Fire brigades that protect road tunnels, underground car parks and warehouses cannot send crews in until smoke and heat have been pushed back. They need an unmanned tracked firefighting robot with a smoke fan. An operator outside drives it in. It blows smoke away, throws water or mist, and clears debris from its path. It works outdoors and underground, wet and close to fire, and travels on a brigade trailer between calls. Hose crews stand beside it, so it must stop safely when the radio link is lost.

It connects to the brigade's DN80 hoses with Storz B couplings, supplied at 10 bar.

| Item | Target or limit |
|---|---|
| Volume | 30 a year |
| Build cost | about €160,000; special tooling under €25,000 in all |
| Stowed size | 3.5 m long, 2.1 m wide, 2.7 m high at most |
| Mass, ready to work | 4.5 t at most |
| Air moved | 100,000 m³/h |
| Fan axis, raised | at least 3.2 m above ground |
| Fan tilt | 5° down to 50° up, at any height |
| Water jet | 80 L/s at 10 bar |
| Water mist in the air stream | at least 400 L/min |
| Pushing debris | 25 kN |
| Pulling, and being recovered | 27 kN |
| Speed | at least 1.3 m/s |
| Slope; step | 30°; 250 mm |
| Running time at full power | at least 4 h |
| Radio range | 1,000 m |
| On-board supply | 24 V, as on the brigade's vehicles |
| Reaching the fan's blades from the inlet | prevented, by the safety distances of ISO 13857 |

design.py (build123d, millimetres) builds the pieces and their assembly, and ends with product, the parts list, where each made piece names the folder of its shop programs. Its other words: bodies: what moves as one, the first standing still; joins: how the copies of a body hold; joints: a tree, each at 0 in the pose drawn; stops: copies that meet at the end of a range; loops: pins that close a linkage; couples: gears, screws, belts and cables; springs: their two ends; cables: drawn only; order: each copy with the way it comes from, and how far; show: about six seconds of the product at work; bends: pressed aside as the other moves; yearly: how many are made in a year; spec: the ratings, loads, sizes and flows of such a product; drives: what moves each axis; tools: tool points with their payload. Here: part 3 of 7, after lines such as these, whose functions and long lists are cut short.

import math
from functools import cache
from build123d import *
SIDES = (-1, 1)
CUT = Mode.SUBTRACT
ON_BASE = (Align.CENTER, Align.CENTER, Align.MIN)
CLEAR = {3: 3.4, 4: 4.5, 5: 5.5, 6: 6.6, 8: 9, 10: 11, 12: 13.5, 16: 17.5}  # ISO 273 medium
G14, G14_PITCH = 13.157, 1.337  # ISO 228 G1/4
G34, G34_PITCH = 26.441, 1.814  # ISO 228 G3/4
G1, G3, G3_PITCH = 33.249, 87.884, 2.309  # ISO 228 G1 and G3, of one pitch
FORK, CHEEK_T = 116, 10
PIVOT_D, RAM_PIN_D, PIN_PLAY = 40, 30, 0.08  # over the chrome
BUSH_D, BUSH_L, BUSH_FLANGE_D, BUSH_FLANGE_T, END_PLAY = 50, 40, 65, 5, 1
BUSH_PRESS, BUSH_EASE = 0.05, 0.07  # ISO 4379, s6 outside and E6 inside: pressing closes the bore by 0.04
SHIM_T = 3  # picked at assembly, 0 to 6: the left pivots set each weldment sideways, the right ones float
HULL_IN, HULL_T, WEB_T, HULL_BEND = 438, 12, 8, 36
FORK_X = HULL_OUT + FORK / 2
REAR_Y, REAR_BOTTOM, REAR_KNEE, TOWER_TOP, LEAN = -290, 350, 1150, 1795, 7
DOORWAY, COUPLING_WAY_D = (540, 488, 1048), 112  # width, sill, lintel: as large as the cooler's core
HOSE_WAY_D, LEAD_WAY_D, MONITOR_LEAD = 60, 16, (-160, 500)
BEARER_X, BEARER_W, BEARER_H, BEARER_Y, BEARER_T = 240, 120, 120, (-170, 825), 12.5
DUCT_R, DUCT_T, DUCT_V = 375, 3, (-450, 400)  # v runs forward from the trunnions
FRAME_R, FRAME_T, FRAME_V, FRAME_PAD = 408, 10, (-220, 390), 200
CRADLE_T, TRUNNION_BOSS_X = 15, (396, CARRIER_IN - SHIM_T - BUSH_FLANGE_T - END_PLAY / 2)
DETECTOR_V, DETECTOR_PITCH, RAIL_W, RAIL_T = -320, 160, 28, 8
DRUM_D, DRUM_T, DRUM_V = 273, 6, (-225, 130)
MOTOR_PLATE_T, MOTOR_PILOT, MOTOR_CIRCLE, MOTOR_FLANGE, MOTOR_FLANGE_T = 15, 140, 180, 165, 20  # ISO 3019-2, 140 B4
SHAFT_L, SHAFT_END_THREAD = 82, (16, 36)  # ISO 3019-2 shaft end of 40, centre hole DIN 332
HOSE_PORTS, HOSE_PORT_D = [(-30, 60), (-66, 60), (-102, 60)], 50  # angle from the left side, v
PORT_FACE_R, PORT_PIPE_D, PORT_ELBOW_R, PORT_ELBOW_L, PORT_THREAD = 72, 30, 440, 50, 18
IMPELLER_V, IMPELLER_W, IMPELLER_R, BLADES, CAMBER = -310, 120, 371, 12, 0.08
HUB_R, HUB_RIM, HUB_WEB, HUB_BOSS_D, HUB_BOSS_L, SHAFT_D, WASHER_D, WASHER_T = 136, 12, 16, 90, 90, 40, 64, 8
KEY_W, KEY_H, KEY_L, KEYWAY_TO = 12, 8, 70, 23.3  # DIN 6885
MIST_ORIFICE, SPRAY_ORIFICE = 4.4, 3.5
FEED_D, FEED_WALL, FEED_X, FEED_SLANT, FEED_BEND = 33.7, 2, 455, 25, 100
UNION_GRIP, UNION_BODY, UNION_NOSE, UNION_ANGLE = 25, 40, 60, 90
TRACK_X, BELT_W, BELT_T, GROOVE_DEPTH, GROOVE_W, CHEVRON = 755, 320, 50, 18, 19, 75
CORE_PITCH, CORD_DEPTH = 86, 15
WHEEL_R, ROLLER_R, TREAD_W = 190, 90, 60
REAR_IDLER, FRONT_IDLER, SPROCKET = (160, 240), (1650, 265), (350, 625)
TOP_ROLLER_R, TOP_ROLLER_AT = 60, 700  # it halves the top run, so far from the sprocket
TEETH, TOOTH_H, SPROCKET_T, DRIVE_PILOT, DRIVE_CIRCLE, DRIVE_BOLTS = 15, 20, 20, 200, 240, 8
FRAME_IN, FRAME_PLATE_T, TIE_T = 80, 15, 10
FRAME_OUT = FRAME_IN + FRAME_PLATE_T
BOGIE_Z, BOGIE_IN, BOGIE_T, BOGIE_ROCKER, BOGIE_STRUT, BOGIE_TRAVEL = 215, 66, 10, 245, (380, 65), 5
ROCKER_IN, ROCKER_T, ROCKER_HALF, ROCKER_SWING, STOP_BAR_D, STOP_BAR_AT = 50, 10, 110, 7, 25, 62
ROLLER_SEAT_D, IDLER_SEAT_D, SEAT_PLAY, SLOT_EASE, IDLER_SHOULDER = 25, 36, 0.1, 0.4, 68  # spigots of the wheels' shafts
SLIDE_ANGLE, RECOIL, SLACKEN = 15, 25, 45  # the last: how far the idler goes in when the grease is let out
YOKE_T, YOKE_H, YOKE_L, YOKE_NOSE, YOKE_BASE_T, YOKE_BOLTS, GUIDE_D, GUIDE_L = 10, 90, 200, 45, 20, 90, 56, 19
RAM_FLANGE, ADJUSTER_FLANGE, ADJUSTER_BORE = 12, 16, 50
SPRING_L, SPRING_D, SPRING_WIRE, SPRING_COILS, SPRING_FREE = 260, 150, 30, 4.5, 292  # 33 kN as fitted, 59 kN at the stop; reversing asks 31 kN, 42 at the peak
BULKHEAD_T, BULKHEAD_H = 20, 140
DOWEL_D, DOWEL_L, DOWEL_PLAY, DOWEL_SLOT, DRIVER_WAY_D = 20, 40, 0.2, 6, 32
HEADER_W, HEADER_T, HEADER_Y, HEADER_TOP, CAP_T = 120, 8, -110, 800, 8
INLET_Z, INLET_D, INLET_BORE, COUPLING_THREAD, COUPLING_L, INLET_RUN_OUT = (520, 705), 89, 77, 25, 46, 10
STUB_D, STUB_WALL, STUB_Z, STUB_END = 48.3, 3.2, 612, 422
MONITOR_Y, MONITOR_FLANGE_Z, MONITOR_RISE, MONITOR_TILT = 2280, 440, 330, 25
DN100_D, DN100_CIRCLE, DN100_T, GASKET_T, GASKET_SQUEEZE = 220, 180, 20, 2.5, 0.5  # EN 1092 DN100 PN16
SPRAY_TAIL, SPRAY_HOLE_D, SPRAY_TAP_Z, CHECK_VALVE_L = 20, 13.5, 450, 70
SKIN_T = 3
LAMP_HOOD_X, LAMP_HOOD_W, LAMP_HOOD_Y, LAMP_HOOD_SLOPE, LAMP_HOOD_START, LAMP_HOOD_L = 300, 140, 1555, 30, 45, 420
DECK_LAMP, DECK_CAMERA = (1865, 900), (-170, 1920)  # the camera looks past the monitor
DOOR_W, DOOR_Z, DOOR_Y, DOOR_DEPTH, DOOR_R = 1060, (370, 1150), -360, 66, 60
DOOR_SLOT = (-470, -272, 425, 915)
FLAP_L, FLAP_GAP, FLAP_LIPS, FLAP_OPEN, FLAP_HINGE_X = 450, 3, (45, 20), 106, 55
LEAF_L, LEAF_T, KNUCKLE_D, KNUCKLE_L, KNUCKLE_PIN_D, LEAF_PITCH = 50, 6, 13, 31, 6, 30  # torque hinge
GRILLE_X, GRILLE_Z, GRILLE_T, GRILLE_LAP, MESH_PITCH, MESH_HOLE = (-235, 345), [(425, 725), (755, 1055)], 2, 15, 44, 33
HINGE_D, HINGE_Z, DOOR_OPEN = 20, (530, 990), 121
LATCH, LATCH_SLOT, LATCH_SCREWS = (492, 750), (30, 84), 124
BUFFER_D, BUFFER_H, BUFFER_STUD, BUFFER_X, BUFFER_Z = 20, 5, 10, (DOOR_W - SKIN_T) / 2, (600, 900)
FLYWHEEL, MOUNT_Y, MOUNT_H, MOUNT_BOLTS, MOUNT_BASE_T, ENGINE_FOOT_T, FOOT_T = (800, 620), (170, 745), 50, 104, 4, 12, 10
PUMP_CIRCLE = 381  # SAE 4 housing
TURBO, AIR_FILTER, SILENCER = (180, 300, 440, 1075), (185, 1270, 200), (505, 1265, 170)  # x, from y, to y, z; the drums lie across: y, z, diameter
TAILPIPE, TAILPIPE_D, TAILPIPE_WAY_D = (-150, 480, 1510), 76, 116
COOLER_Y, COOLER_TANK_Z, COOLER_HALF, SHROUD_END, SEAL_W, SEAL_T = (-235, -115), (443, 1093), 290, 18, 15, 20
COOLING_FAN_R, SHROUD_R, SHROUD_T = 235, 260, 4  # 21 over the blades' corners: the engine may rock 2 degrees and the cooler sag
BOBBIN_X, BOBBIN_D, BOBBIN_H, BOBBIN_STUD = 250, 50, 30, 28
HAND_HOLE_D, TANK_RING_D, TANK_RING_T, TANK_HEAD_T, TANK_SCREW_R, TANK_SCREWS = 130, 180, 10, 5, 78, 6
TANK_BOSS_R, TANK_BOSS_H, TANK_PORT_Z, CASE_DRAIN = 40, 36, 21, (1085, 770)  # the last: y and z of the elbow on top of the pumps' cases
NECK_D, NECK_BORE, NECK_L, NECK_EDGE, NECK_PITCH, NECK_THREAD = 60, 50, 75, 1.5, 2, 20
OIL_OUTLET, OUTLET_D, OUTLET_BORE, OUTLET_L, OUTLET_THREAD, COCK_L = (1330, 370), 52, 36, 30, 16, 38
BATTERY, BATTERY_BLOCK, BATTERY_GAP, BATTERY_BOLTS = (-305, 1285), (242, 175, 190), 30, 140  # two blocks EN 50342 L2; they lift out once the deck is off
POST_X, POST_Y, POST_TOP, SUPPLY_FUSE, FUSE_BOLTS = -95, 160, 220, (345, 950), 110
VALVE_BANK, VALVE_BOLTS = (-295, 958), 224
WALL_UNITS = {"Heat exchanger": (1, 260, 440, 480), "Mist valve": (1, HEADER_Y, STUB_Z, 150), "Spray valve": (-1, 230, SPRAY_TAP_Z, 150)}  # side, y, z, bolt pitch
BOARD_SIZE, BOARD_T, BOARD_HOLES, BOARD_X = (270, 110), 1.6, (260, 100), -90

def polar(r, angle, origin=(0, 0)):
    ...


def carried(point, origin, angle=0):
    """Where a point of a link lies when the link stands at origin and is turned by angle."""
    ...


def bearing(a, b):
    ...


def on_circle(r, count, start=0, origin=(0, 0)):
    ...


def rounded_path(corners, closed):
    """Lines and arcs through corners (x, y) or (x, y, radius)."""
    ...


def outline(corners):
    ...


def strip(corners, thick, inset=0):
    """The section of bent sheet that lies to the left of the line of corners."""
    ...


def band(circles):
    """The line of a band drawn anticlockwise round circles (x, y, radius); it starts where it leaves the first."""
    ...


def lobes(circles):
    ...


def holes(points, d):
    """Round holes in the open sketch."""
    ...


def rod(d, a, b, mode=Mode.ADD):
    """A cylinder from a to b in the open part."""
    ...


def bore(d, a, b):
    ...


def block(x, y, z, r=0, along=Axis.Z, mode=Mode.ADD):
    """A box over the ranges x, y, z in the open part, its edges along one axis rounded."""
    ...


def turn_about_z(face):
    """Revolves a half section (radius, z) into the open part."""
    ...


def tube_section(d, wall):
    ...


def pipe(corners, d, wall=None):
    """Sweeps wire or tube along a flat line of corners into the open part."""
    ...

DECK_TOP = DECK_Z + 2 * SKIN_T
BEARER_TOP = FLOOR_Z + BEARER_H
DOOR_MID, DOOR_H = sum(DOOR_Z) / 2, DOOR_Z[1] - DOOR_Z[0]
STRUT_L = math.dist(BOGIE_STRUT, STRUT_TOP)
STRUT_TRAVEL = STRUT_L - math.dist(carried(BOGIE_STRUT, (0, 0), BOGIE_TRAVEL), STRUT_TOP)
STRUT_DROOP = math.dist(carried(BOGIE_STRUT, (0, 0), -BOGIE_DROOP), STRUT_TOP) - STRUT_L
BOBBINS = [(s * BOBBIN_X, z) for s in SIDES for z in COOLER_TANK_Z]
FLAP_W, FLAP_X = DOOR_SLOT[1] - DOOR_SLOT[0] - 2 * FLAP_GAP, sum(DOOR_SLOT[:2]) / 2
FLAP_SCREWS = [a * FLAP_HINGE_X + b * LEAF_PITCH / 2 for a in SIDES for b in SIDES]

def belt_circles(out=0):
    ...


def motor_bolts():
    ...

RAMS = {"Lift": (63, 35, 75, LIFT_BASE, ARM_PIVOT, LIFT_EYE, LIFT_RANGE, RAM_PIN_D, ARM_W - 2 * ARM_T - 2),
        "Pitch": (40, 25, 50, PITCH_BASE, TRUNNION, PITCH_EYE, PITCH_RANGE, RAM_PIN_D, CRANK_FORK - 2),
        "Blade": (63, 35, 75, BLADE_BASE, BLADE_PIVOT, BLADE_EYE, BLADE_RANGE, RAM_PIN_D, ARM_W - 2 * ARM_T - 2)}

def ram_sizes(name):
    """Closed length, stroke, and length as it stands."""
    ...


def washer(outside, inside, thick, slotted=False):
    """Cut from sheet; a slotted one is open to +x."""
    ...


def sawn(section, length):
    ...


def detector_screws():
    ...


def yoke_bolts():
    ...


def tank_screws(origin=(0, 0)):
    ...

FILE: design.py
def make_lamp_hood_cheek():
    """The origin lies on the deck, where the roof's slope meets it."""
    under = [carried((along, -SKIN_T), (0, 0), LAMP_HOOD_SLOPE) for along in (LAMP_HOOD_START, LAMP_HOOD_L)]
    lip = carried((LAMP_HOOD_L, -25), (0, 0), LAMP_HOOD_SLOPE)
    with BuildPart() as cheek:
        with BuildSketch():
            add(outline([(under[0][0], 0), (LAMP_HOOD_L * math.cos(math.radians(LAMP_HOOD_SLOPE)), 0), lip, *under[::-1]]))
            holes([(DECK_LAMP[0] - LAMP_HOOD_Y, DECK_LAMP[1] - DECK_TOP)], CLEAR[10])
        extrude(amount=SKIN_T / 2, both=True)
    return cheek.part


def make_inlet_awning():
    with BuildPart() as awning:
        extrude(Plane.YZ * strip([(HEADER_Y + 55, HEADER_TOP + CAP_T), (HEADER_Y + 55, 905, 8), (-300, 905, 8), (-420, 815)], SKIN_T), HEADER_W / 2 - 4, both=True)
    return awning.part


def make_door_face():
    with BuildPart() as face:
        with BuildSketch():
            with Locations((0, DOOR_MID)):
                RectangleRounded(DOOR_W, DOOR_H, DOOR_R)
            for z0, z1 in GRILLE_Z:
                with Locations((sum(GRILLE_X) / 2, (z0 + z1) / 2)):
                    RectangleRounded(GRILLE_X[1] - GRILLE_X[0], z1 - z0, 20, mode=CUT)
            x0, x1, z0, z1 = DOOR_SLOT
            add(outline([(x0, z0, 20), (x1, z0, 20), (x1, z1, FLAP_GAP), (x0, z1, FLAP_GAP)]), mode=CUT)
            holes([(FLAP_X + x, z1 + LEAF_PITCH / 2) for x in FLAP_SCREWS], CLEAR[5])
            with Locations(LATCH):
                SlotOverall(LATCH_SLOT[1], LATCH_SLOT[0], rotation=90, mode=CUT)
            holes(on_circle(LATCH_SCREWS / 2, 2, 90, LATCH), CLEAR[6])
        extrude(amount=SKIN_T)
    return face.part


def make_coupling_flap():
    """x is the hinges' axis; shut, the flap hangs to -y and its lips point into the door, to -z."""
    face, half, end = -KNUCKLE_D / 2, FLAP_W / 2, -FLAP_GAP - FLAP_L
    deep, shallow = (face - lip for lip in FLAP_LIPS)
    with BuildPart() as flap:
        extrude(Plane.XZ.offset(FLAP_GAP) * strip([(half, deep), (half, face, 2 * SKIN_T), (-half, face, 2 * SKIN_T), (-half, deep)], SKIN_T), FLAP_L)
        extrude(Plane.YZ * outline([(end, deep), (-FLAP_GAP, deep), (end, shallow)]), half, both=True, mode=CUT)
        for x in FLAP_SCREWS:
            bore(CLEAR[5], (x, -LEAF_PITCH / 2, face), (x, -LEAF_PITCH / 2, face - SKIN_T))
    return flap.part


def make_door_rim():
    w, h = DOOR_W / 2, DOOR_H / 2
    with BuildPart() as rim:
        extrude(strip([(w, 0.25), (w, h, DOOR_R), (-w, h, DOOR_R), (-w, 0.25)], SKIN_T), DOOR_DEPTH - SKIN_T)
    return rim.part


def make_door_grille():
    w, h = GRILLE_X[1] - GRILLE_X[0], GRILLE_Z[0][1] - GRILLE_Z[0][0]
    across, up = int(w // MESH_PITCH), int(h // MESH_PITCH) + 1
    diamond = rounded_path(on_circle(MESH_HOLE / 2, 4), True)
    places = [((i - (across - 1 - odd) / 2) * MESH_PITCH, (j - (up - 1 - odd) / 2) * MESH_PITCH) for odd in (0, 1) for i in range(across - odd) for j in range(up - odd)]
    rim = RectangleRounded(w + 2 * GRILLE_LAP, h + 2 * GRILLE_LAP - 2, 10).wire()
    with BuildPart() as grille:
        extrude(Face(rim, [Pos(*p) * diamond for p in places]), GRILLE_T, dir=(0, 0, 1), clean=False)
    return grille.part


def board_holes():
    return [(a * BOARD_HOLES[0] / 2, b * BOARD_HOLES[1] / 2) for a in (-1, 0, 1) for b in SIDES]


def make_control_board():
    with BuildPart() as board:
        with BuildSketch():
            Rectangle(*BOARD_SIZE)
            holes(board_holes(), 3.2)
        extrude(amount=BOARD_T)
    return board.part


# ---------------------------------------------------------------- bought: fasteners and bushes
HEXAGONS = {5: (8, 3.5, 4.7), 6: (10, 4, 5.2), 8: (13, 5.3, 6.8), 10: (16, 6.4, 8.4), 12: (18, 7.5, 10.8), 16: (24, 10, 14.8)}  # across flats, head, nut


def hexagon(across, low, high, d=0):
    """A hexagon with chamfered corners in the open part, bored to d."""
    corner = across / math.sqrt(3)
    blank = Solid.revolve(Plane.XZ * outline([(d / 2, low), (corner + 0.1, low), (corner + 0.1, high - 0.1 * across), (across / 2 - 0.3, high), (d / 2, high)]), 360, Axis.Z)
    add(blank & Solid.extrude(Plane.XY.offset(low) * outline(on_circle(corner, 6)), (0, 0, high - low)))


@cache
def hex_bolt(d, length):  # ISO 4017
    with BuildPart() as bolt:
        hexagon(HEXAGONS[d][0], 0, HEXAGONS[d][1])
        rod(d, (0, 0, 0), (0, 0, -length))
    return bolt.part


def socket_screw(head, d, length, key):
    with BuildPart() as screw:
        turn_about_z(outline([(0, -length), (d / 2, -length), (d / 2, 0), *head, (0, head[-1][1])]))
        extrude(Plane.XY.offset(head[-1][1]) * outline(on_circle(key / math.sqrt(3), 6)), -0.55 * head[-1][1], mode=CUT)
    return screw.part


@cache
def cap_screw(d, length):  # ISO 4762
    r, key = {3: (2.75, 2.5), 4: (3.5, 3), 12: (9, 10), 16: (12, 14)}[d]
    return socket_screw([(r, 0), (r, 0.9 * d), (r - 0.1 * d, d)], d, length, key)


@cache
def button_screw(d, length):  # ISO 7380
    r, high, key = {5: (4.75, 2.75, 3), 6: (5.25, 3.3, 4), 8: (7, 4.4, 5)}[d]
    return socket_screw([(r, 0), (r, 0.2 * high), (0.75 * r, 0.7 * high), (0.5 * r, high)], d, length, key)


SINK_D, SINK_DEPTH = 11.2, 3.1


def countersunk_screw(length):  # ISO 10642, M5; z = 0 is the top of its head
    with BuildPart() as screw:
        turn_about_z(outline([(0, -length), (2.5, -length), (2.5, -SINK_DEPTH), (SINK_D / 2, 0), (0, 0)]))
        extrude(outline(on_circle(3 / math.sqrt(3), 6)), -2, mode=CUT)
    return screw.part


def make_dowel():  # ISO 2338
    with BuildPart() as dowel:
        Cylinder(DOWEL_D / 2, DOWEL_L, align=ON_BASE)
        chamfer(dowel.edges().filter_by(GeomType.CIRCLE), 2)
    return dowel.part


ROLLER_WASHER_T = 5


def make_roller_washer():  # DIN 6340, M12
    return washer(35, 13, ROLLER_WASHER_T)


def nut(across, high, d):
    with BuildPart() as piece:
        hexagon(across, 0, high, d)
    return piece.part


def lock_nut(d):  # ISO 7040
    across, _, high = HEXAGONS[d]
    with BuildPart() as piece:
        hexagon(across, 0, high, d)
        turn_about_z(outline([(d / 2, high), (0.47 * across, high), (0.4 * across, high + 0.3 * d), (d / 2, high + 0.3 * d)]))
    return piece.part


WELD_NUTS = {6: (11, 5), 8: (14, 6.5)}  # DIN 929: across flats, height


def weld_nut(d):
    return nut(*WELD_NUTS[d], d)


def make_drain_plug():  # DIN 910, G1/4
    with BuildPart() as plug:
        hexagon(13, 3, 9)
        turn_about_z(outline([(0, -8), (G14 / 2, -8), (G14 / 2, 0), (9, 0), (9, 3), (0, 3)]))
    return plug.part


def make_bush():
    r, inside, end = (BUSH_D + BUSH_PRESS) / 2, (PIVOT_D + BUSH_EASE) / 2, BUSH_FLANGE_T - BUSH_L
    with BuildPart() as bush:
        turn_about_z(outline([(inside, end), (r - 1, end), (r, end + 2), (r, 0), (BUSH_FLANGE_D / 2, 0), (BUSH_FLANGE_D / 2, BUSH_FLANGE_T), (inside, BUSH_FLANGE_T)]))
    return bush.part


def make_shaft_key():
    with BuildPart() as key:
        with BuildSketch():
            SlotOverall(KEY_L, KEY_W)
        extrude(amount=KEY_H)
    return key.part


# ---------------------------------------------------------------- bought: cylinders, struts, drives
RAM_FOOT, RAM_PISTON, RAM_GLAND = 48, 40, 55


def eye(x, outside, inside, width):
    rod(outside, (x, 0, -width / 2), (x, 0, width / 2))
    bore(inside, (x, 0, -width / 2), (x, 0, width / 2))


def ram_front(name):
    return RAM_FOOT + RAM_PISTON + ram_sizes(name)[1] + RAM_GLAND + 60 * (name == "Lift")

def ram_barrel(name):
    """Along x from the base pin; the ports and the holding valve face +y on the lift cylinder, -y on the others."""
    piston, rod_d, tube = RAMS[name][:3]
    front, way = ram_front(name), 1 if name == "Lift" else -1
    with BuildPart() as barrel:
        rod(tube, (20, 0, 0), (front, 0, 0))
        rod(tube + 6, (front - 30, 0, 0), (front, 0, 0))
        block((RAM_FOOT + 10, RAM_FOOT + 80), sorted((0, way * (tube / 2 + 20))), (-20, 20), 3, Axis.Y)
        rod(22, (front - RAM_GLAND, 0, 0), (front - RAM_GLAND, way * (tube / 2 + 12), 0))
        rod(10, (RAM_FOOT + 80, way * (tube / 2 + 6), 0), (front - RAM_GLAND, way * (tube / 2 + 6), 0))
        eye(0, 54, RAM_PIN_D + 0.1, FORK - 2 * SHIM_T - 2)
        bore(piston, (RAM_FOOT, 0, 0), (RAM_FOOT + RAM_PISTON + ram_sizes(name)[1], 0, 0))
        bore(rod_d + 0.1, (RAM_FOOT, 0, 0), (front, 0, 0))
    return barrel.part


def ram_rod(name):
    """Along -x from the rod's pin."""
    piston, rod_d = RAMS[name][:2]
    tail = RAM_FOOT - ram_sizes(name)[0]
    with BuildPart() as piece:
        rod(rod_d, (tail, 0, 0), (-16, 0, 0))
        rod(piston - 0.1, (tail, 0, 0), (tail + RAM_PISTON, 0, 0))
        eye(0, 54, RAMS[name][7] + 0.1, RAMS[name][8])
    return piece.part


def make_lift_barrel():
    return ram_barrel("Lift")


def make_lift_rod():
    return ram_rod("Lift")


def make_pitch_barrel():
    return ram_barrel("Pitch")


def make_pitch_rod():
    return ram_rod("Pitch")


def make_blade_barrel():
    return ram_barrel("Blade")


def make_blade_rod():
    return ram_rod("Blade")


STRUT_SEAT, STRUT_TUBE, STRUT_GLAND = 42, 170, 20


def make_strut_body():
    with BuildPart() as body:
        rod(44, (22, 0, 0), (STRUT_TUBE, 0, 0))
        rod(86, (STRUT_SEAT - 8, 0, 0), (STRUT_SEAT, 0, 0))
        eye(0, 58, PIVOT_D + 0.1, 2 * BOGIE_IN - 2)
        bore(36.1, (STRUT_SEAT + 10, 0, 0), (STRUT_TUBE - STRUT_GLAND, 0, 0))
        bore(18.1, (STRUT_SEAT + 10, 0, 0), (STRUT_TUBE, 0, 0))
    return body.part


def make_strut_rod():
    top = STRUT_TUBE - STRUT_GLAND - STRUT_L - STRUT_DROOP
    with BuildPart() as piece:
        rod(36, (top - 20, 0, 0), (top, 0, 0))  # at full droop the piston meets the gland
        rod(18, (top, 0, 0), (-22, 0, 0))
        rod(40, (STRUT_TUBE + STRUT_TRAVEL - STRUT_L, 0, 0), (-22, 0, 0))  # bump sleeve
        rod(86, (-STRUT_SEAT, 0, 0), (8 - STRUT_SEAT, 0, 0))
        eye(0, 58, PIVOT_D + 0.1, 2 * FRAME_IN - 2)
    return piece.part


def make_strut_spring():
    return sawn(tube_section(84, 14), STRUT_L - 2 * STRUT_SEAT)


# Sealed wheels: radius, half the hub's width, journal, seal housing, shoulder, spigot, its end, and the thread in it
ROLLER = (ROLLER_R, 42, 40, 76, ROCKER_IN, ROLLER_SEAT_D, ROCKER_IN + ROCKER_T - 1, 12)
IDLER = (WHEEL_R, 50, 50, 90, IDLER_SHOULDER, IDLER_SEAT_D, FRAME_OUT - 1, 16)
SHAFT_THREAD = 34


def track_wheel(r, hub, journal, housing, *_):
    w, boss = TREAD_W / 2, housing / 2 + 3
    upper = [(r, w, 3), (r - 16, w, 3), (r - 19, 8, 8), (boss + 3, 9, 10), (boss, hub - 0.2), (journal / 2 + 0.05, hub - 0.2)]
    with BuildPart() as wheel:
        turn_about_z(outline([*upper, *[(c[0], -c[1], *c[2:]) for c in upper[::-1]]]))
    return wheel.part


def wheel_shaft(r, hub, journal, housing, shoulder, spigot, end, size):
    seat = (spigot - SEAT_PLAY) / 2
    upper = [(journal / 2, hub), (housing / 2, hub), (housing / 2, shoulder), (seat, shoulder), (seat, end - 1), (seat - 1, end), (size / 2, end), (size / 2, end - SHAFT_THREAD), (0, end - SHAFT_THREAD)]
    with BuildPart() as shaft:
        turn_about_z(outline([*upper, *[(x, -z) for x, z in upper[::-1]]]))
    return shaft.part


def make_track_roller():
    return track_wheel(*ROLLER)


def make_roller_shaft():
    return wheel_shaft(*ROLLER)


def make_idler():
    return track_wheel(*IDLER)


def make_idler_shaft():
    return wheel_shaft(*IDLER)


def make_top_roller():
    upper = [(TOP_ROLLER_R, TREAD_W / 2, 4), (25, TREAD_W / 2, 3), (25, FRAME_IN - 1), (RAM_PIN_D / 2 + 0.05, FRAME_IN - 1)]
    with BuildPart() as roller:
        turn_about_z(outline([*upper, *[(c[0], -c[1], *c[2:]) for c in upper[::-1]]]))
    return roller.part


ADJUSTER_ROD, RAM_INSIDE = ADJUSTER_FLANGE + SPRING_L + BULKHEAD_T + 46, 70


def make_adjuster_ram():
    """z = 0 lies on the yoke; grease holds the ram out of its cylinder."""
    with BuildPart() as ram:
        block((-35, 35), (-YOKE_BOLTS / 2 - 15, YOKE_BOLTS / 2 + 15), (0, RAM_FLANGE), 15)
        rod(ADJUSTER_BORE - 0.05, (0, 0, 0), (0, 0, RAM_FLANGE + SLACKEN + RAM_INSIDE))
        for p in yoke_bolts():
            bore(10, (*p, 0), (*p, RAM_FLANGE))
    return ram.part


def make_adjuster_cylinder():
    with BuildPart() as cylinder:
        rod(SPRING_D + 4, (0, 0, 0), (0, 0, ADJUSTER_FLANGE))
        rod(SPRING_D - 2 * SPRING_WIRE - 10, (0, 0, 0), (0, 0, ADJUSTER_FLANGE + SPRING_L - RECOIL))  # it guides the spring, and its end stops the recoil
        rod(30, (0, 0, 0), (0, 0, ADJUSTER_ROD))
        rod(9, (0, 0, 0), (0, 0, ADJUSTER_ROD + 10))  # grease valve
        bore(ADJUSTER_BORE, (0, 0, 0), (0, 0, RAM_INSIDE))
    return cylinder.part


def make_adjuster_nut():
    return nut(46, 26, 30)


def make_travel_motor():
    """z = 0 is the belt's middle, +z outward."""
    with BuildPart() as motor:
        rod(DRIVE_CIRCLE + 30, (0, 0, -FRAME_IN), (0, 0, 20 - FRAME_IN))
        rod(DRIVE_PILOT, (0, 0, -FRAME_IN), (0, 0, -FRAME_IN - 70))  # pilot and brake housing
        rod(170, (0, 0, -FRAME_IN), (0, 0, -290))
        block((-60, 60), (-55, 55), (-345, -290), 10)  # valve block
        rod(120, (0, 0, -FRAME_IN), (0, 0, 50))  # spindle for the hub's taper bearings
        for p in on_circle(DRIVE_CIRCLE / 2, DRIVE_BOLTS, 22.5):
            bore(12, (*p, -FRAME_IN), (*p, 20 - FRAME_IN))
    return motor.part


def make_travel_hub():
    back = 20.5 - FRAME_IN
    with BuildPart() as hub:
        turn_about_z(outline([(60.05, back), (108, back), (108, -30), (DRIVE_CIRCLE / 2 + 15, -30), (DRIVE_CIRCLE / 2 + 15, -SPROCKET_T / 2), (DRIVE_PILOT / 2, -SPROCKET_T / 2),
                              (DRIVE_PILOT / 2, 105, 8), (0, 105), (0, 50.5), (60.05, 50.5)]))
        for p in on_circle(DRIVE_CIRCLE / 2, DRIVE_BOLTS):
            bore(12, (*p, -30), (*p, -SPROCKET_T / 2))
        for s in SIDES:  # oil plugs
            rod(20, (s * 65, 0, 100), (s * 65, 0, 110))
        rod(70, (0, 0, 100), (0, 0, 115))  # turned over, this cap frees the gears for towing
    return hub.part


def belt_stations(per_core=1):
    """Planes along the cord line, x with the belt and y inward; the first lies on the sprocket."""
    edges = band(belt_circles(CORD_DEPTH))
    total = sum(e.length for e in edges)
    count, planes = round(total / CORE_PITCH) * per_core, []
    for k in range(count):
        s = (k * total / count - (0 if per_core > 1 else CORE_PITCH * 3)) % total
        for e in edges:
            if s <= e.length:
                planes.append(Plane(e.position_at(s / e.length), x_dir=e.tangent_at(s / e.length), z_dir=(0, 0, 1)))
                break
            s -= e.length
    return planes


def sprocket_phase():
    return bearing(SPROCKET, tuple(belt_stations()[1].origin))


def make_track_belt():
    out, half = CORD_DEPTH - BELT_T, BELT_W / 2 + 1
    vee = outline([(CHEVRON / 2 + s * GROOVE_W / 2 - abs(k) * CHEVRON, k * half) for s in SIDES for k in (-s, 0, s)])
    groove = Solid.extrude(Plane.XZ.offset(-out - GROOVE_DEPTH) * vee, (0, -GROOVE_DEPTH - 5, 0))
    pocket = Solid.make_box(50, 28, SPROCKET_T + 8, Plane((-25, CORD_DEPTH - TOOTH_H - 3, -SPROCKET_T / 2 - 4)))
    horn = outline([(CORE_PITCH / 2 - 18, CORD_DEPTH - 12), (CORE_PITCH / 2 + 18, CORD_DEPTH - 12), (CORE_PITCH / 2 + 8, CORD_DEPTH + 26), (CORE_PITCH / 2 - 8, CORD_DEPTH + 26)])
    horns = [Solid.extrude(Plane.XY.offset(s * (TREAD_W / 2 + 4)) * horn, (0, 0, s * 18)) for s in SIDES]
    with BuildPart() as belt:
        extrude(lobes(belt_circles(BELT_T)), BELT_W / 2, both=True)
        extrude(lobes(belt_circles()), BELT_W, both=True, mode=CUT)
        add([at * groove for at in belt_stations(2)], mode=CUT)  # chevron tread
        add([at * pocket for at in belt_stations()], mode=CUT)  # the sprocket's teeth go between the steel cores
        add([at * h for at in belt_stations() for h in horns])  # guide horns
    return belt.part


def port_threads():
    """The two G1 ports, as (mouth, bottom)."""
    return [[(*polar(r, angle), v - DRUM_V[0]) for r in (PORT_FACE_R, PORT_FACE_R - PORT_THREAD)] for angle, v in HOSE_PORTS[:2]]


def make_fan_motor():
    """z = 0 is the flange's face; the shaft points to -z."""
    with BuildPart() as motor:
        block((-MOTOR_FLANGE / 2, MOTOR_FLANGE / 2), (-MOTOR_FLANGE / 2, MOTOR_FLANGE / 2), (0, MOTOR_FLANGE_T), 18)
        rod(MOTOR_PILOT - 0.05, (0, 0, -12), (0, 0, 0))
        rod(132, (0, 0, MOTOR_FLANGE_T), (0, 0, 200))
        with BuildSketch(Plane.XY.offset(200)):  # port block with the run-down valve
            RegularPolygon(PORT_FACE_R, 10, major_radius=False, rotation=HOSE_PORTS[0][0] + 18)
        extrude(amount=115)
        bore(50.1, (0, 0, -12), (0, 0, 120))
        for p in motor_bolts():
            bore(CLEAR[12], (*p, 0), (*p, MOTOR_FLANGE_T))
        for mouth, bottom in port_threads():
            bore(G1, mouth, bottom)
    return motor.part


def make_port_pipe():
    """From a port out through drum and duct, along x from the fan's axis; its elbow points to +y."""
    with BuildPart() as piece:
        rod(G1, (PORT_FACE_R - PORT_THREAD + 2, 0, 0), (PORT_FACE_R, 0, 0))
        rod(41, (PORT_FACE_R, 0, 0), (PORT_FACE_R + 12, 0, 0))  # collar with the seal
        rod(PORT_PIPE_D, (PORT_FACE_R, 0, 0), (PORT_ELBOW_R, 0, 0))
        rod(HOSE_PORT_D - 6.4, (DUCT_R - 15, 0, 0), (DUCT_R + 20, 0, 0))  # it rests in the duct's grommet
        block((PORT_ELBOW_R - 20, PORT_ELBOW_R + 20), (-20, 20), (-20, 20), 8)
        rod(36, (PORT_ELBOW_R, 0, 0), (PORT_ELBOW_R, PORT_ELBOW_L, 0))
    return piece.part


SHAFT_SHOULDER = IMPELLER_V + HUB_BOSS_L / 2 - DRUM_V[0]
SHAFT_END, KEY_AT = SHAFT_SHOULDER - SHAFT_L, SHAFT_SHOULDER - SHAFT_L / 2


def make_fan_motor_shaft():
    size, depth = SHAFT_END_THREAD
    with BuildPart() as shaft:
        rod(50, (0, 0, SHAFT_SHOULDER), (0, 0, 119.8))
        rod(SHAFT_D - 0.02, (0, 0, SHAFT_SHOULDER), (0, 0, SHAFT_END))
        bore(size, (0, 0, SHAFT_END), (0, 0, SHAFT_END + depth))
        with BuildSketch(Plane((SHAFT_D / 2 - 5, 0, KEY_AT), x_dir=(0, 0, 1), z_dir=(1, 0, 0))):
            SlotOverall(KEY_L, KEY_W)
        extrude(amount=KEY_H, mode=CUT)
    return shaft.part


# ---------------------------------------------------------------- bought: power unit
ENGINE_FOOT_Z = BEARER_TOP + MOUNT_H - FLYWHEEL[1]


def pump_bolts():
    return on_circle(PUMP_CIRCLE / 2, 6, 30)


def duct(corners, d):
    with BuildPart() as piece:
        pipe(corners, d)
    return piece.part


def make_engine():
    """The origin is the middle of the flywheel housing's face."""
    x, y0, y1, z = TURBO[0], TURBO[1] - FLYWHEEL[0], TURBO[2] - FLYWHEEL[0], TURBO[3] - FLYWHEEL[1]
    with BuildPart() as engine:
        block((-150, 150), (-680, -100), (-120, 330), 30, Axis.Y)  # block
        block((-130, 130), (-620, -200), (-300, -110), 30)  # sump
        block((-130, 130), (-660, -120), (330, 440), 20)  # head
        block((-90, 90), (-640, -140), (440, 510), 25, Axis.Y)  # rocker cover
        rod(404, (0, -100, 0), (0, 0, 0))  # flywheel housing
        bore(362, (0, -40, 0), (0, 0, 0))
        rod(170, (0, -720, 0), (0, -680, 0))  # crank pulley
        rod(120, (0, -720, 150), (0, -680, 150))  # water pump
        rod(90, (0, -810, 150), (0, -720, 150))
        for angle in range(0, 360, 60):  # cooling fan
            a, b = polar(COOLING_FAN_R, angle)
            with Locations(Plane((0, -790, 150), z_dir=(a, 0, b), x_dir=Vector(-b, 100, a))):
                Box(90, 4, COOLING_FAN_R, align=ON_BASE)
        rod(130, (-205, -560, 120), (-205, -400, 120))  # alternator
        rod(100, (195, -380, -40), (195, -215, -40))  # starter
        block((-245, -120), (-460, -260), (325, 345), 10)  # filter head, behind the left service cover
        for y in (-415, -305):  # oil and fuel filters
            rod(86, (-200, y, 325), (-200, y, 215))
        rod(10, (-145, -375, -100), (-165, -360, 200))  # dipstick
        rod(10, (-165, -360, 196), (-260, -360, 290))
        rod(28, (-262, -364, 292), (-262, -356, 292))
        block((-205, -125), (-560, -220), (350, 465), 15, Axis.Y)  # inlet manifold with the aftercooler, on jacket water
        rod(70, (150, -560, 380), (150, -220, 380))  # exhaust manifold
        rod(130, (x, y0, z), (x, y1, z))  # turbocharger
        add(Plane.XZ.offset(-y0 - 35) * duct([(x, z + 40), (x, z + 100, 45), (-165, z + 100, 45), (-165, 455)], 50))  # charge air
        block((-215, -150), (-240, -130), (130, 230), 8, Axis.Y)  # injection pump
        rod(60, (-185, -185, 230), (-185, -185, 290))  # governor actuator
        rod(20, (0, -50, 190), (0, -50, 225))  # speed sender, over the ring gear
        for s in SIDES:  # posts for air filter and silencer
            for y, top, d in (AIR_FILTER, SILENCER):
                block((s * 110 - 12, s * 110 + 12), (y - FLYWHEEL[0] - 4, y - FLYWHEEL[0] + 4), (440, top - d / 2 - FLYWHEEL[1] - 6))
        for y in MOUNT_Y:
            block((-BEARER_X - 35, BEARER_X + 35), (y - FLYWHEEL[0] - 38, y - FLYWHEEL[0] + 38), (ENGINE_FOOT_Z, ENGINE_FOOT_Z + ENGINE_FOOT_T), 10)
            block((-180, 180), (y - FLYWHEEL[0] - 30, y - FLYWHEEL[0] + 30), (ENGINE_FOOT_Z, -100))
            for s in SIDES:
                bore(CLEAR[12], (s * BEARER_X, y - FLYWHEEL[0], ENGINE_FOOT_Z), (s * BEARER_X, y - FLYWHEEL[0], ENGINE_FOOT_Z + ENGINE_FOOT_T))
        for a, b in pump_bolts():
            bore(10, (a, 0, b), (a, -25, b))
    return engine.part


def engine_drum(y, z, d, span, flange_y):
    """A drum across the engine on its two posts, with the elbow to the turbocharger, in the open part."""
    rod(d, (span[0], y, z), (span[1], y, z))
    for s in SIDES:
        rod(d + 4, (s * 110 - 12, y, z), (s * 110 + 12, y, z))
        block((s * 110 - 12, s * 110 + 12), (y - 20, y + 20), (z - d / 2 - 6, z))
    add(Plane.YZ.offset(TURBO[0]) * duct([(y, z - d / 4), (y, TURBO[3], 55), (flange_y, TURBO[3])], TAILPIPE_D))


def make_air_filter():
    with BuildPart() as unit:
        engine_drum(*AIR_FILTER, (-130, 222), TURBO[1])
        rod(AIR_FILTER[2] + 10, (-155, *AIR_FILTER[:2]), (-130, *AIR_FILTER[:2]))  # lid
        rod(90, (0, *AIR_FILTER[:2]), (0, AIR_FILTER[0], AIR_FILTER[1] + 135))  # inlet with its rain cap
        rod(130, (0, AIR_FILTER[0], AIR_FILTER[1] + 120), (0, AIR_FILTER[0], AIR_FILTER[1] + 140))
    return unit.part


def make_silencer():
    """Drawn over its lagging."""
    x, y, top = TAILPIPE
    with BuildPart() as unit:
        engine_drum(*SILENCER, (-210, 230), TURBO[2])
        rod(TAILPIPE_D, (x, y, SILENCER[1]), TAILPIPE)
        bore(TAILPIPE_D - 4, (x, y, SILENCER[1]), TAILPIPE)
        bore(6, (x, y, SILENCER[1]), (x, y, SILENCER[1] - SILENCER[2]))  # rain drains here
    return unit.part


def make_pump_stack():
    with BuildPart() as pumps:
        rod(404, (0, 0, 0), (0, 12, 0))  # adapter plate over the elastic coupling
        rod(361.9, (0, -8, 0), (0, 0, 0))
        rod(150, (0, 0, 0), (0, 560, 0))
        for y0, y1, half in ((30, 190, 110), (205, 325, 95), (340, 460, 95)):  # fan pump, two travel pumps
            block((-half, half), (y0, y1), (-half, half), 25, Axis.Y)
            block((-60, 60), (y0 + 15, y1 - 15), (half, half + 35), 6)
            rod(40, (-half - 25, (y0 + y1) / 2, half - 30), (half + 25, (y0 + y1) / 2, half - 30))  # proportional coils
        block((-65, 65), (480, 600), (-75, 75), 30, Axis.Y)  # service pump
        y, z = CASE_DRAIN[0] - FLYWHEEL[0], CASE_DRAIN[1] - FLYWHEEL[1]
        block((-17, 17), (y - 36, y), (120, z + 17), 6)  # drain elbow
        for x, z in pump_bolts():
            bore(CLEAR[10], (x, 0, z), (x, 12, z))
    return pumps.part


def make_engine_mount():
    """A steel bell over the rubber keeps it captive."""
    with BuildPart() as mount:
        with BuildSketch():
            SlotOverall(MOUNT_BOLTS + 36, 80, rotation=90)
            holes([(0, s * MOUNT_BOLTS / 2) for s in SIDES], CLEAR[10])
        extrude(amount=MOUNT_BASE_T)
        turn_about_z(outline([(0, 0), (36, 0), (32, 24), (38, 24), (38, MOUNT_H, 6), (6, MOUNT_H), (6, MOUNT_H - 14), (0, MOUNT_H - 14)]))
    return mount.part


def make_cooler():
    """Radiator and oil cooler side by side, with the fan's shroud and a rim for the seal."""
    fan_z, (low, high), back = FLYWHEEL[1] + 150, COOLER_TANK_Z, REAR_Y + HULL_T
    with BuildPart() as cooler:
        for z in COOLER_TANK_Z:
            block((-COOLER_HALF, COOLER_HALF), COOLER_Y, (z - 35, z + 35), 15, Axis.X)
        block((5 - COOLER_HALF, COOLER_HALF - 5), (COOLER_Y[0] + 10, COOLER_Y[1] - 10), (low + 35, high - 35))
        with Locations((0, COOLER_Y[0] + 10, (low + high) / 2)):
            with GridLocations(40, 0, 13, 1):
                Box(24, 16, DOORWAY[2] - DOORWAY[1] - 20, mode=CUT)
        extrude(Plane.XZ.offset(-back - SEAL_T) * doorway_rim(), COOLER_Y[0] + 10 - back - SEAL_T, dir=(0, 1, 0))
        rod(2 * (SHROUD_R + SHROUD_T), (0, COOLER_Y[1] - 10, fan_z), (0, SHROUD_END, fan_z))
        bore(2 * SHROUD_R, (0, COOLER_Y[1], fan_z), (0, SHROUD_END, fan_z))
        rod(50, (-150, -145, high + 35), (-150, -145, high + 60))  # filler cap
        for x, z in BOBBINS:
            rod(BOBBIN_D, (x, back + BOBBIN_H, z), (x, COOLER_Y[0] + 10, z))
            bore(10, (x, back + BOBBIN_H, z), (x, back + BOBBIN_H + BOBBIN_STUD + 2, z))
    return cooler.part


def doorway_rim():
    w, low, high = DOORWAY[0] / 2, *DOORWAY[1:]
    rim = lambda out: rounded_path([(a * (w + out), z, 15 + out) for a, z in ((-1, low - out), (1, low - out), (1, high + out), (-1, high + out))], True)
    return Face(rim(SEAL_W), [rim(0)])


def make_cooler_seal():
    return sawn(doorway_rim(), SEAL_T)


def make_cooler_bobbin():
    with BuildPart() as bobbin:
        turn_about_z(outline([(0, 10), (5, 10), (5, 0), (BOBBIN_D / 2, 0), (BOBBIN_D / 2, BOBBIN_H), (5, BOBBIN_H), (5, BOBBIN_H + BOBBIN_STUD), (0, BOBBIN_H + BOBBIN_STUD)]))
    return bobbin.part


def foot_strip(pitch, width=50):
    """A mounting strip along x in the open part, with two holes for M10."""
    block((-pitch / 2 - 18, pitch / 2 + 18), (-width / 2, width / 2), (0, FOOT_T), 8)
    for s in SIDES:
        bore(CLEAR[10], (s * pitch / 2, 0, 0), (s * pitch / 2, 0, FOOT_T))


def make_heat_exchanger():
    """A drum along x on a strip; z = 0 lies on the hull's wall."""
    d, pitch = 110, WALL_UNITS["Heat exchanger"][3]
    half = pitch / 2 - 25
    with BuildPart() as unit:
        rod(d, (-half, 0, d / 2 + 4), (half, 0, d / 2 + 4))
        fillet(unit.edges().filter_by(GeomType.CIRCLE), 14)
        for s in SIDES:  # straps
            rod(d + 4, (s * half / 2 - 12, 0, d / 2 + 4), (s * half / 2 + 12, 0, d / 2 + 4))
        foot_strip(pitch)
    return unit.part


def make_mist_valve():
    with BuildPart() as valve:
        block((-48, 48), (-42, 42), (0, 100), 12)
        rod(64, (0, 0, 50), (-65, 0, 115))  # strainer
        rod(50, (15, 0, 90), (15, 0, 138))  # motor
        foot_strip(WALL_UNITS["Mist valve"][3], 60)
        bore(STUB_D + 0.2, (0, 0, 0), (0, 0, HULL_IN - STUB_END + 2))
        bore(40, (0, 0, 0), (0, 0, 70))
    return valve.part


def make_spray_valve():
    """Its two inlets and its outlet face -x."""
    with BuildPart() as valve:
        block((-48, 48), (-42, 42), (0, 100), 4)
        rod(44, (-20, 0, 60), (-20, 80, 60))  # strainer
        rod(36, (26, 0, 60), (26, 85, 60))  # coil
        foot_strip(WALL_UNITS["Spray valve"][3], 60)
    return valve.part


def make_check_valve():
    with BuildPart() as valve:
        hexagon(32, 0, 40)
        rod(G34, (0, 0, -12), (0, 0, 0))
        rod(19, (0, 0, 40), (0, 0, CHECK_VALVE_L))
    return valve.part


def make_battery():
    w, d, h = BATTERY_BLOCK
    with BuildPart() as battery:
        block((-w / 2, w / 2), (-d - BATTERY_GAP / 2, d + BATTERY_GAP / 2), (0, FOOT_T), 8)
        for s in SIDES:
            block((-w / 2, w / 2), sorted((s * BATTERY_GAP / 2, s * (BATTERY_GAP / 2 + d))), (FOOT_T, FOOT_T + h), 8)
            for x in (POST_X, -POST_X):
                rod(18, (x, s * POST_Y, FOOT_T + h), (x, s * POST_Y, POST_TOP))
            bore(CLEAR[10], (s * BATTERY_BOLTS / 2, 0, 0), (s * BATTERY_BOLTS / 2, 0, FOOT_T))
        rod(12, (-POST_X, -POST_Y, POST_TOP - 8), (-POST_X, POST_Y, POST_TOP - 8))  # the link between the blocks
    return battery.part


def make_main_fuse():
    """A post clamp with a cube fuse on its arm; z = 0 is the top of the post."""
    with BuildPart() as fuse:
        block((-15, 55), (-14, 14), (-16, 0), 6)
        block((28, 52), (-12, 12), (0, 22), 3)
        bore(18, (0, 0, -16), (0, 0, 0))
    return fuse.part


def make_supply_fuse():
    with BuildPart() as fuse:
        block((-16, 16), (-FUSE_BOLTS / 2 - 12, FUSE_BOLTS / 2 + 12), (0, 6), 5)
        block((-16, 16), (-38, 38), (6, 34), 5)
        for s in SIDES:
            bore(CLEAR[8], (0, s * FUSE_BOLTS / 2, 0), (0, s * FUSE_BOLTS / 2, 6))
    return fuse.part


def make_valve_bank():
    with BuildPart() as bank:
        for k in range(-2, 2):  # inlet, lift, pitch and blade sections
            block((k * 48 + 1, k * 48 + 47), (-60, 60), (8, 130), 4)
            rod(36, (k * 48 + 24, -115, 60), (k * 48 + 24, 115, 60))
            for s in SIDES:
                rod(22, (k * 48 + 24, s * 28, 130), (k * 48 + 24, s * 28, 150))
        foot_strip(VALVE_BOLTS, 120)
    return bank.part


def make_filler_cap():
    with BuildPart() as cap:
        turn_about_z(outline([(NECK_D / 2, -18), (39, -18), (39, 10, 5), (0, 10), (0, 0), (NECK_D / 2, 0)]))
        block((-32, 32), (-6, 6), (10, 22), 4, Axis.X)
    return cap.part


def make_tank_head():
    with BuildPart() as head:
        turn_about_z(outline([(0, 0), (TANK_RING_D / 2, 0), (TANK_RING_D / 2, TANK_HEAD_T), (TANK_BOSS_R, TANK_HEAD_T), (TANK_BOSS_R, TANK_BOSS_H, 2), (0, TANK_BOSS_H)]))
        for p in on_circle(24, 3, 90):  # the sender's tube and two dip pipes
            rod(24, (*p, 0), (*p, -360))
        for p in tank_screws():
            bore(CLEAR[6], (*p, 0), (*p, TANK_HEAD_T))
    return head.part


def make_suction_cock():
    """z = 0 is the end of the tank's outlet."""
    with BuildPart() as cock:
        turn_about_z(outline([(0, -140), (OUTLET_BORE / 2 - 1, -140), (OUTLET_BORE / 2 - 1, 0), (OUTLET_D / 2, 0), (OUTLET_D / 2, -OUTLET_THREAD), (32, -OUTLET_THREAD), (32, 24), (24, 28), (24, COCK_L), (0, COCK_L)]))
        rod(14, (0, 0, 12), (44, 0, 12))  # spindle and lever
        block((38, 44), (-90, 10), (4, 20), 4, Axis.X)
    return cock.part


# ---------------------------------------------------------------- bought: water monitor, couplings, nozzles
WATERWAY, MONITOR_TUBE, MONITOR_BEND, SWIVEL_Z, SWIVEL_X, NOZZLE_TIP, SLEEVE_TRAVEL = 90, 110, 70, 120, 150, 370, 30
SLEEVE_L, ACTUATOR_AT = 130, 90


def worm_drive(at, way):
    """A worm housing about at, with its gearmotor on the side of way, in the open part."""
    with BuildPart(mode=Mode.PRIVATE) as drive:
        turn_about_z(outline([(0, -45), (22, -45), (22, 75), (25, 75), (25, 150, 6), (0, 150)]))
    add(Plane(at, z_dir=way) * drive.part)


def make_monitor_base():
    with BuildPart() as base:
        turn_about_z(outline([(WATERWAY / 2, 0), (DN100_D / 2, 0), (DN100_D / 2, DN100_T), (62, DN100_T, 6), (62, 58), (74, 64), (74, SWIVEL_Z - 4), (MONITOR_TUBE / 2 + 0.05, SWIVEL_Z - 4), (MONITOR_TUBE / 2 + 0.05, 70), (WATERWAY / 2, 70)]))
        worm_drive((-84, 0, 98), (0, -1, 0))
        bore(MONITOR_TUBE + 0.1, (0, 0, 70), (0, 0, SWIVEL_Z))
        for p in on_circle(DN100_CIRCLE / 2, 8, 22.5):
            bore(18, (*p, 0), (*p, DN100_T))
    return base.part


def make_monitor_turret():
    """Sketched in its own plane: y is the pan axis, x the tilt axis."""
    knee, far = SWIVEL_Z + MONITOR_BEND, SWIVEL_X + MONITOR_BEND
    with BuildPart() as turret:
        pipe([(0, 70.2), (0, knee, MONITOR_BEND), (far, knee, MONITOR_BEND), (far, MONITOR_RISE, MONITOR_BEND), (SWIVEL_X - 5, MONITOR_RISE)], MONITOR_TUBE, (MONITOR_TUBE - WATERWAY) / 2)
        rod(146, (SWIVEL_X - 2, MONITOR_RISE, 0), (MONITOR_BEND + 12, MONITOR_RISE, 0))  # tilt swivel
        worm_drive((112, MONITOR_RISE + 82, 0), (0, 0, 1))
        bore(WATERWAY, (SWIVEL_X - 2, MONITOR_RISE, 0), (0, MONITOR_RISE, 0))
        bore(MONITOR_TUBE + 0.1, (SWIVEL_X - 20, MONITOR_RISE, 0), (0, MONITOR_RISE, 0))
    return turret.part


def make_monitor_barrel():
    """x is the tilt axis, y the jet."""
    sleeve_stop = NOZZLE_TIP - SLEEVE_L - SLEEVE_TRAVEL
    with BuildPart() as barrel:
        pipe([(SWIVEL_X - 20.2, 0), (0, 0, MONITOR_BEND), (0, NOZZLE_TIP - 50)], MONITOR_TUBE, (MONITOR_TUBE - WATERWAY) / 2)
        rod(130, (0, 150, 0), (0, sleeve_stop, 0))  # nozzle coupling
        bore(WATERWAY, (0, 150, 0), (0, sleeve_stop, 0))
        rod(16, (0, NOZZLE_TIP - 90, 0), (0, NOZZLE_TIP - 30, 0))  # baffle on its spider
        rod(56, (0, NOZZLE_TIP - 38, 0), (0, NOZZLE_TIP - 30, 0))
        block((-50, 50), (NOZZLE_TIP - 95, NOZZLE_TIP - 70), (-3, 3))
        block((-18, 18), (150, 205), (60, 106), 6, Axis.Y)  # the sleeve's actuator
        rod(24, (0, 205, ACTUATOR_AT), (0, 250, ACTUATOR_AT))
        bore(10.1, (0, 205, ACTUATOR_AT), (0, 250, ACTUATOR_AT))
    return barrel.part


def make_nozzle_sleeve():
    """z = 0 is the mouth."""
    with BuildPart() as piece:
        turn_about_z(outline([(MONITOR_TUBE / 2 + 0.05, -SLEEVE_L), (66, -SLEEVE_L), (68, -75), (80, -55), (80, -5, 4), (74, 0), (68, 0), (MONITOR_TUBE / 2 + 0.05, -30)]))
        with PolarLocations(82, 10):
            Cylinder(6, 100, mode=CUT)
        block((62, ACTUATOR_AT + 10), (-8, 8), (-86, -76))  # lug and push rod
        rod(10, (ACTUATOR_AT, 0, -86), (ACTUATOR_AT, 0, -SLEEVE_L - 2))
    return piece.part


def make_hose_coupling():
    """Storz B with a check flap; z = 0 is the end of the inlet pipe."""
    with BuildPart() as coupling:
        turn_about_z(outline([(G3 / 2, -COUPLING_THREAD), (51, -COUPLING_THREAD), (51, 8), (62, 14), (62, 36), (38, 36), (38, 0), (G3 / 2, 0)]))
        for s in SIDES:  # claws
            block((-14, 14), sorted((s * 46, s * 58)), (36, COUPLING_L), 2)
    return coupling.part


def spray_nozzle(orifice, thread_l, tail=0):
    with BuildPart() as nozzle:
        hexagon(17, 0, 10)
        turn_about_z(outline([(0, -thread_l), (G14 / 2, -thread_l), (G14 / 2, 10), (6, 20), (4, 24), (0, 24)]))
        if tail:
            rod(9, (0, 0, -thread_l), (0, 0, -thread_l - tail))
        bore(orifice, (0, 0, -thread_l - tail), (0, 0, 24))
    return nozzle.part


def make_mist_nozzle():
    return spray_nozzle(MIST_ORIFICE, 10)


def make_cooling_nozzle():
    """Its cup turns the jet back, all round, over the face that it stands on."""
    with BuildPart() as nozzle:
        add(spray_nozzle(SPRAY_ORIFICE, HULL_T, SPRAY_TAIL))
        for s in SIDES:
            block(sorted((s * 6, s * 8)), (-1.5, 1.5), (9, 31))
        turn_about_z(outline([(0, 30), (8, 30), (12, 27), (13, 28), (9, 32), (0, 32)]))
    return nozzle.part


def make_track_nozzle():
    return spray_nozzle(SPRAY_ORIFICE, HULL_T, SPRAY_TAIL)


def make_nozzle_nut():
    return nut(19, 6, G14)


def make_hose_union():
    """z = 0 is the end of the feed pipe, and its M10 socket faces +x."""
    foot, swivel = FEED_X - FRAME_R - CRADLE_T, FEED_X - FORK_X
    with BuildPart() as union:
        hexagon(50, -12, UNION_GRIP)
        block((-24, 24), (-24, 24), (-UNION_BODY - 24, -12), 6)
        rod(28, (0, 0, -UNION_BODY), (foot, 0, -UNION_BODY))
        rod(50, (0, 0, -UNION_BODY), (swivel - 25, 0, -UNION_BODY))
        rod(44, (swivel, 0, -UNION_BODY), (swivel, *polar(UNION_NOSE, 90 - UNION_ANGLE, (0, -UNION_BODY))))
        bore(10, (foot, 0, -UNION_BODY), (foot - 12, 0, -UNION_BODY))
        bore(FEED_D, (0, 0, 0), (0, 0, UNION_GRIP))
        bore(FEED_D - 2 * FEED_WALL, (0, 0, 0), (0, 0, -UNION_BODY - 10))
        bore(28, (0, 0, -UNION_BODY), (swivel - 10, 0, -UNION_BODY))
        bore(30, (swivel, 0, -UNION_BODY), (swivel, *polar(UNION_NOSE, 90 - UNION_ANGLE, (0, -UNION_BODY))))
    return union.part


# ---------------------------------------------------------------- bought: fittings, lamps, cameras, electrics
WELD_ON_HINGE_L = 120  # length
WELD_ON_HINGE_PIN = 12  # pin diameter
WELD_ON_HINGE_LIFT = 43  # height that the door lifts to come off
WELD_ON_HINGE_RING = 2  # thickness of the brass ring between the halves


def hinge_barrel(side):
    """Half a barrel with its rounded end; side -1 is the lower half."""
    long = (WELD_ON_HINGE_L - WELD_ON_HINGE_RING) / 2
    with BuildPart() as half:
        with Locations(Location((0, side * (WELD_ON_HINGE_L - long) / 2, HINGE_D / 2), (90, 0, 0))):
            Cylinder(HINGE_D / 2, long)
        fillet(half.edges().filter_by(GeomType.CIRCLE).sort_by(lambda e: side * e.center().Y)[-1], HINGE_D * 0.36)
    return half.part


def make_weld_on_hinge_lower_half():
    with BuildPart() as half:
        add(hinge_barrel(-1))
        with Locations(Location((0, (WELD_ON_HINGE_LIFT - WELD_ON_HINGE_RING) / 2, HINGE_D / 2), (90, 0, 0))):
            Cylinder(WELD_ON_HINGE_PIN / 2, WELD_ON_HINGE_LIFT + WELD_ON_HINGE_RING)
        chamfer(half.edges().filter_by(GeomType.CIRCLE).sort_by(Axis.Y)[-1], WELD_ON_HINGE_PIN * 0.15)
    return half.part


def make_weld_on_hinge_upper_half():
    with BuildPart() as half:
        add(hinge_barrel(1))
        with Locations(Location((0, WELD_ON_HINGE_LIFT / 2, HINGE_D / 2), (90, 0, 0))):
            Cylinder(WELD_ON_HINGE_PIN / 2 + 0.1, WELD_ON_HINGE_LIFT + 2, mode=Mode.SUBTRACT)
    return half.part


def make_weld_on_hinge_ring():
    with BuildPart() as ring:
        with Locations(Location((0, 0, HINGE_D / 2), (90, 0, 0))):
            Cylinder(HINGE_D / 2, WELD_ON_HINGE_RING - 0.04)
            Cylinder(WELD_ON_HINGE_PIN / 2 + 0.1, WELD_ON_HINGE_RING, mode=Mode.SUBTRACT)
    return ring.part


def hinge_leaf(side, start, end):
    """x is the pin's axis; the leaf lies to that side in y, and its knuckle reaches from start to end."""
    back, r = -KNUCKLE_D / 2, KNUCKLE_D / 2
    with BuildPart() as leaf:
        block((-LEAF_L / 2, LEAF_L / 2), sorted((side * (r + 0.3), side * LEAF_L / 2)), (back, back + LEAF_T), 3)
        block((start, end), sorted((0, side * (r + 4))), (back, back + LEAF_T))
        rod(KNUCKLE_D, (start, 0, 0), (end, 0, 0))
        with Locations(*[(s * LEAF_PITCH / 2, side * LEAF_PITCH / 2, back + LEAF_T) for s in SIDES]):
            CounterSinkHole(2.65, SINK_D / 2, counter_sink_angle=90)
    return leaf.part

def make_fixed_leaf():
    with BuildPart() as leaf:
        add(hinge_leaf(1, -LEAF_L / 2, KNUCKLE_L - LEAF_L / 2))
        rod(KNUCKLE_PIN_D, (0, 0, 0), (LEAF_L / 2 - 0.5, 0, 0))
    return leaf.part


def make_moving_leaf():
    with BuildPart() as leaf:
        add(hinge_leaf(-1, KNUCKLE_L - LEAF_L / 2 + 0.2, LEAF_L / 2))
        bore(KNUCKLE_PIN_D + 0.04, (0, 0, 0), (LEAF_L / 2, 0, 0))
    return leaf.part


def make_latch_body():
    with BuildPart() as body:
        with BuildSketch():
            SlotOverall(LATCH_SCREWS + 30, 54, rotation=90)
            holes(on_circle(LATCH_SCREWS / 2, 2, 90), CLEAR[6])
        extrude(amount=6)
        rod(28, (0, 0, -30), (0, 0, 14))
        bore(14.1, (0, 0, -30), (0, 0, 14))
    return body.part


def make_latch_bolt():
    """Quarter-turn T-bar; it draws the door's rim into the buffers on the rear frame."""
    reach = DOOR_Y - REAR_Y - HULL_T
    with BuildPart() as bolt:
        rod(14, (0, 0, reach - 8), (0, 0, 20))
        block((-10, 10), (-42, 42), (14.1, 32), 6)
        block((-34, 34), (-9, 9), (reach - 8, reach), 6)
        rod(20, (0, 0, -36), (0, 0, -30.1))
    return bolt.part


def make_door_buffer():
    with BuildPart() as buffer:
        Cone(BUFFER_D / 2, 0.42 * BUFFER_D, BUFFER_H, align=ON_BASE)
        rod(6, (0, 0, 0), (0, 0, -BUFFER_STUD))
    return buffer.part


def make_tail_lamp_housing():
    with BuildPart() as housing:
        block((-65, 65), (-130, 130), (0, FOOT_T), 30)
        block((-60, 60), (-85, 90), (FOOT_T, 40), 40)
        for s in SIDES:
            bore(CLEAR[10], (s * 32, s * 110, 0), (s * 32, s * 110, FOOT_T))
    return housing.part


def make_tail_lamp_lens():
    with BuildPart() as lens:
        block((-52, 52), (-72, 82), (40, 105), 45)
        fillet(lens.edges().group_by(Axis.Z)[-1], 25)
    return lens.part


def stud_unit(profile):
    """A round unit on a hollow M16 stud that its lead passes through."""
    with BuildPart() as unit:
        turn_about_z(outline([(4, 0), (4, -16), (8, -16), (8, 0), *profile, (0, profile[-1][1]), (0, 2), (4, 2)]))
    return unit.part


def make_sounder():
    return stud_unit([(62, 0), (62, 40), (72, 85), (66, 85), (30, 55), (22, 75)])


def make_strobe():
    return stud_unit([(52, 0), (52, 25), (47, 25), (45, 90, 25)])


def grommet(hole, inside, wall):
    """z = 0 is the face under its flange; a barb catches behind the wall."""
    r = hole / 2
    with BuildPart() as piece:
        turn_about_z(outline([(inside / 2, 2), (r + 2, 2), (r + 2, 0), (r, 0), (r, -wall), (r + 1, -wall), (r, -wall - 2), (inside / 2, -wall - 2)]))
    return piece.part


def make_hose_bush():
    return grommet(HOSE_WAY_D, HOSE_WAY_D - 6, HULL_T)


def make_grommet():
    return grommet(LEAD_WAY_D, 8, SKIN_T)


def port_grommet(r, wall):
    """As it sits in a tube's wall of outer radius r; z is the tube's axis."""
    with BuildPart() as piece:
        for d, outside, thick in ((HOSE_PORT_D + 4, r + 2, 2), (HOSE_PORT_D - 0.6, r, wall), (HOSE_PORT_D + 2, r - wall, 2)):  # flange, neck, barb
            layer = Solid.extrude(Plane.XY.offset(-d) * tube_section(2 * outside, thick), (0, 0, 2 * d))
            add(layer & Solid.make_cylinder(d / 2, 2 * r, Plane.YZ))
        bore(HOSE_PORT_D - 6, (0, 0, 0), (2 * r, 0, 0))
    return piece.part


def make_drum_grommet():
    return port_grommet(DRUM_D / 2, DRUM_T)


def make_duct_grommet():
    return port_grommet(DUCT_R + DUCT_T, DUCT_T)


def make_aerial():
    return stud_unit([(30, 0), (30, 14), (16, 24), (13, 95, 10)])


def make_stud_nut():
    return nut(22, 6, 16)


def make_work_lamp():
    """Shines along +x; its M10 socket faces -z."""
    with BuildPart() as lamp:
        block((-18, 30), (-45, 45), (10, 100), 14, Axis.X)
        block((26, 30), (-38, 38), (17, 93), 10, Axis.X, CUT)
        for k in range(-3, 4):  # cooling ribs
            block((-36, -18), (k * 11 - 2, k * 11 + 2), (22, 88))
        rod(28, (0, 0, 0), (0, 0, 12))
        bore(10, (0, 0, 0), (0, 0, 18))
    return lamp.part


def make_camera():
    """Looks along +x; its M10 socket faces -z."""
    with BuildPart() as camera:
        rod(66, (-60, 0, 48), (60, 0, 48))
        bore(54, (50, 0, 48), (60, 0, 48))
        rod(28, (0, 0, 0), (0, 0, 24))
        bore(10, (0, 0, 0), (0, 0, 18))
    return camera.part


def make_rear_camera():
    with BuildPart() as camera:
        foot_strip(140, 36)
        block((-45, 45), (-22, 22), (0, 40), 8)
        bore(26, (0, 0, 34), (0, 0, 40))
    return camera.part


def make_gas_detector():
    """z = 0 lies on its rail; the sensor cells point up, to +y."""
    half, high = DETECTOR_PITCH / 2, 26
    with BuildPart() as detector:
        block((16 - half, half - 16), (-65, 65), (0, high), 14)
        block((-half - 12, half + 12), (-RAIL_W / 2, RAIL_W / 2), (0, 6), 4)
        for s in SIDES:
            rod(22, (s * 30, 60, high / 2), (s * 30, 85, high / 2))
        for p in detector_screws():
            bore(CLEAR[6], (*p, 0), (*p, 6))
    return detector.part


def make_control_panel():
    with BuildPart() as panel:
        block((-130, 130), (-60, 60), (0, 6), 10)
        block((-100, 100), (-56, 56), (6, 15), 8)
        block((-90, 10), (-42, 42), (14, 15), 3, mode=CUT)  # display
        for x in (35, 70):
            for y in (-32, 0, 32):
                rod(20, (x, y, 15), (x, y, 17))
        for s in SIDES:
            bore(CLEAR[6], (s * 115, 0, 0), (s * 115, 0, 6))
    return panel.part
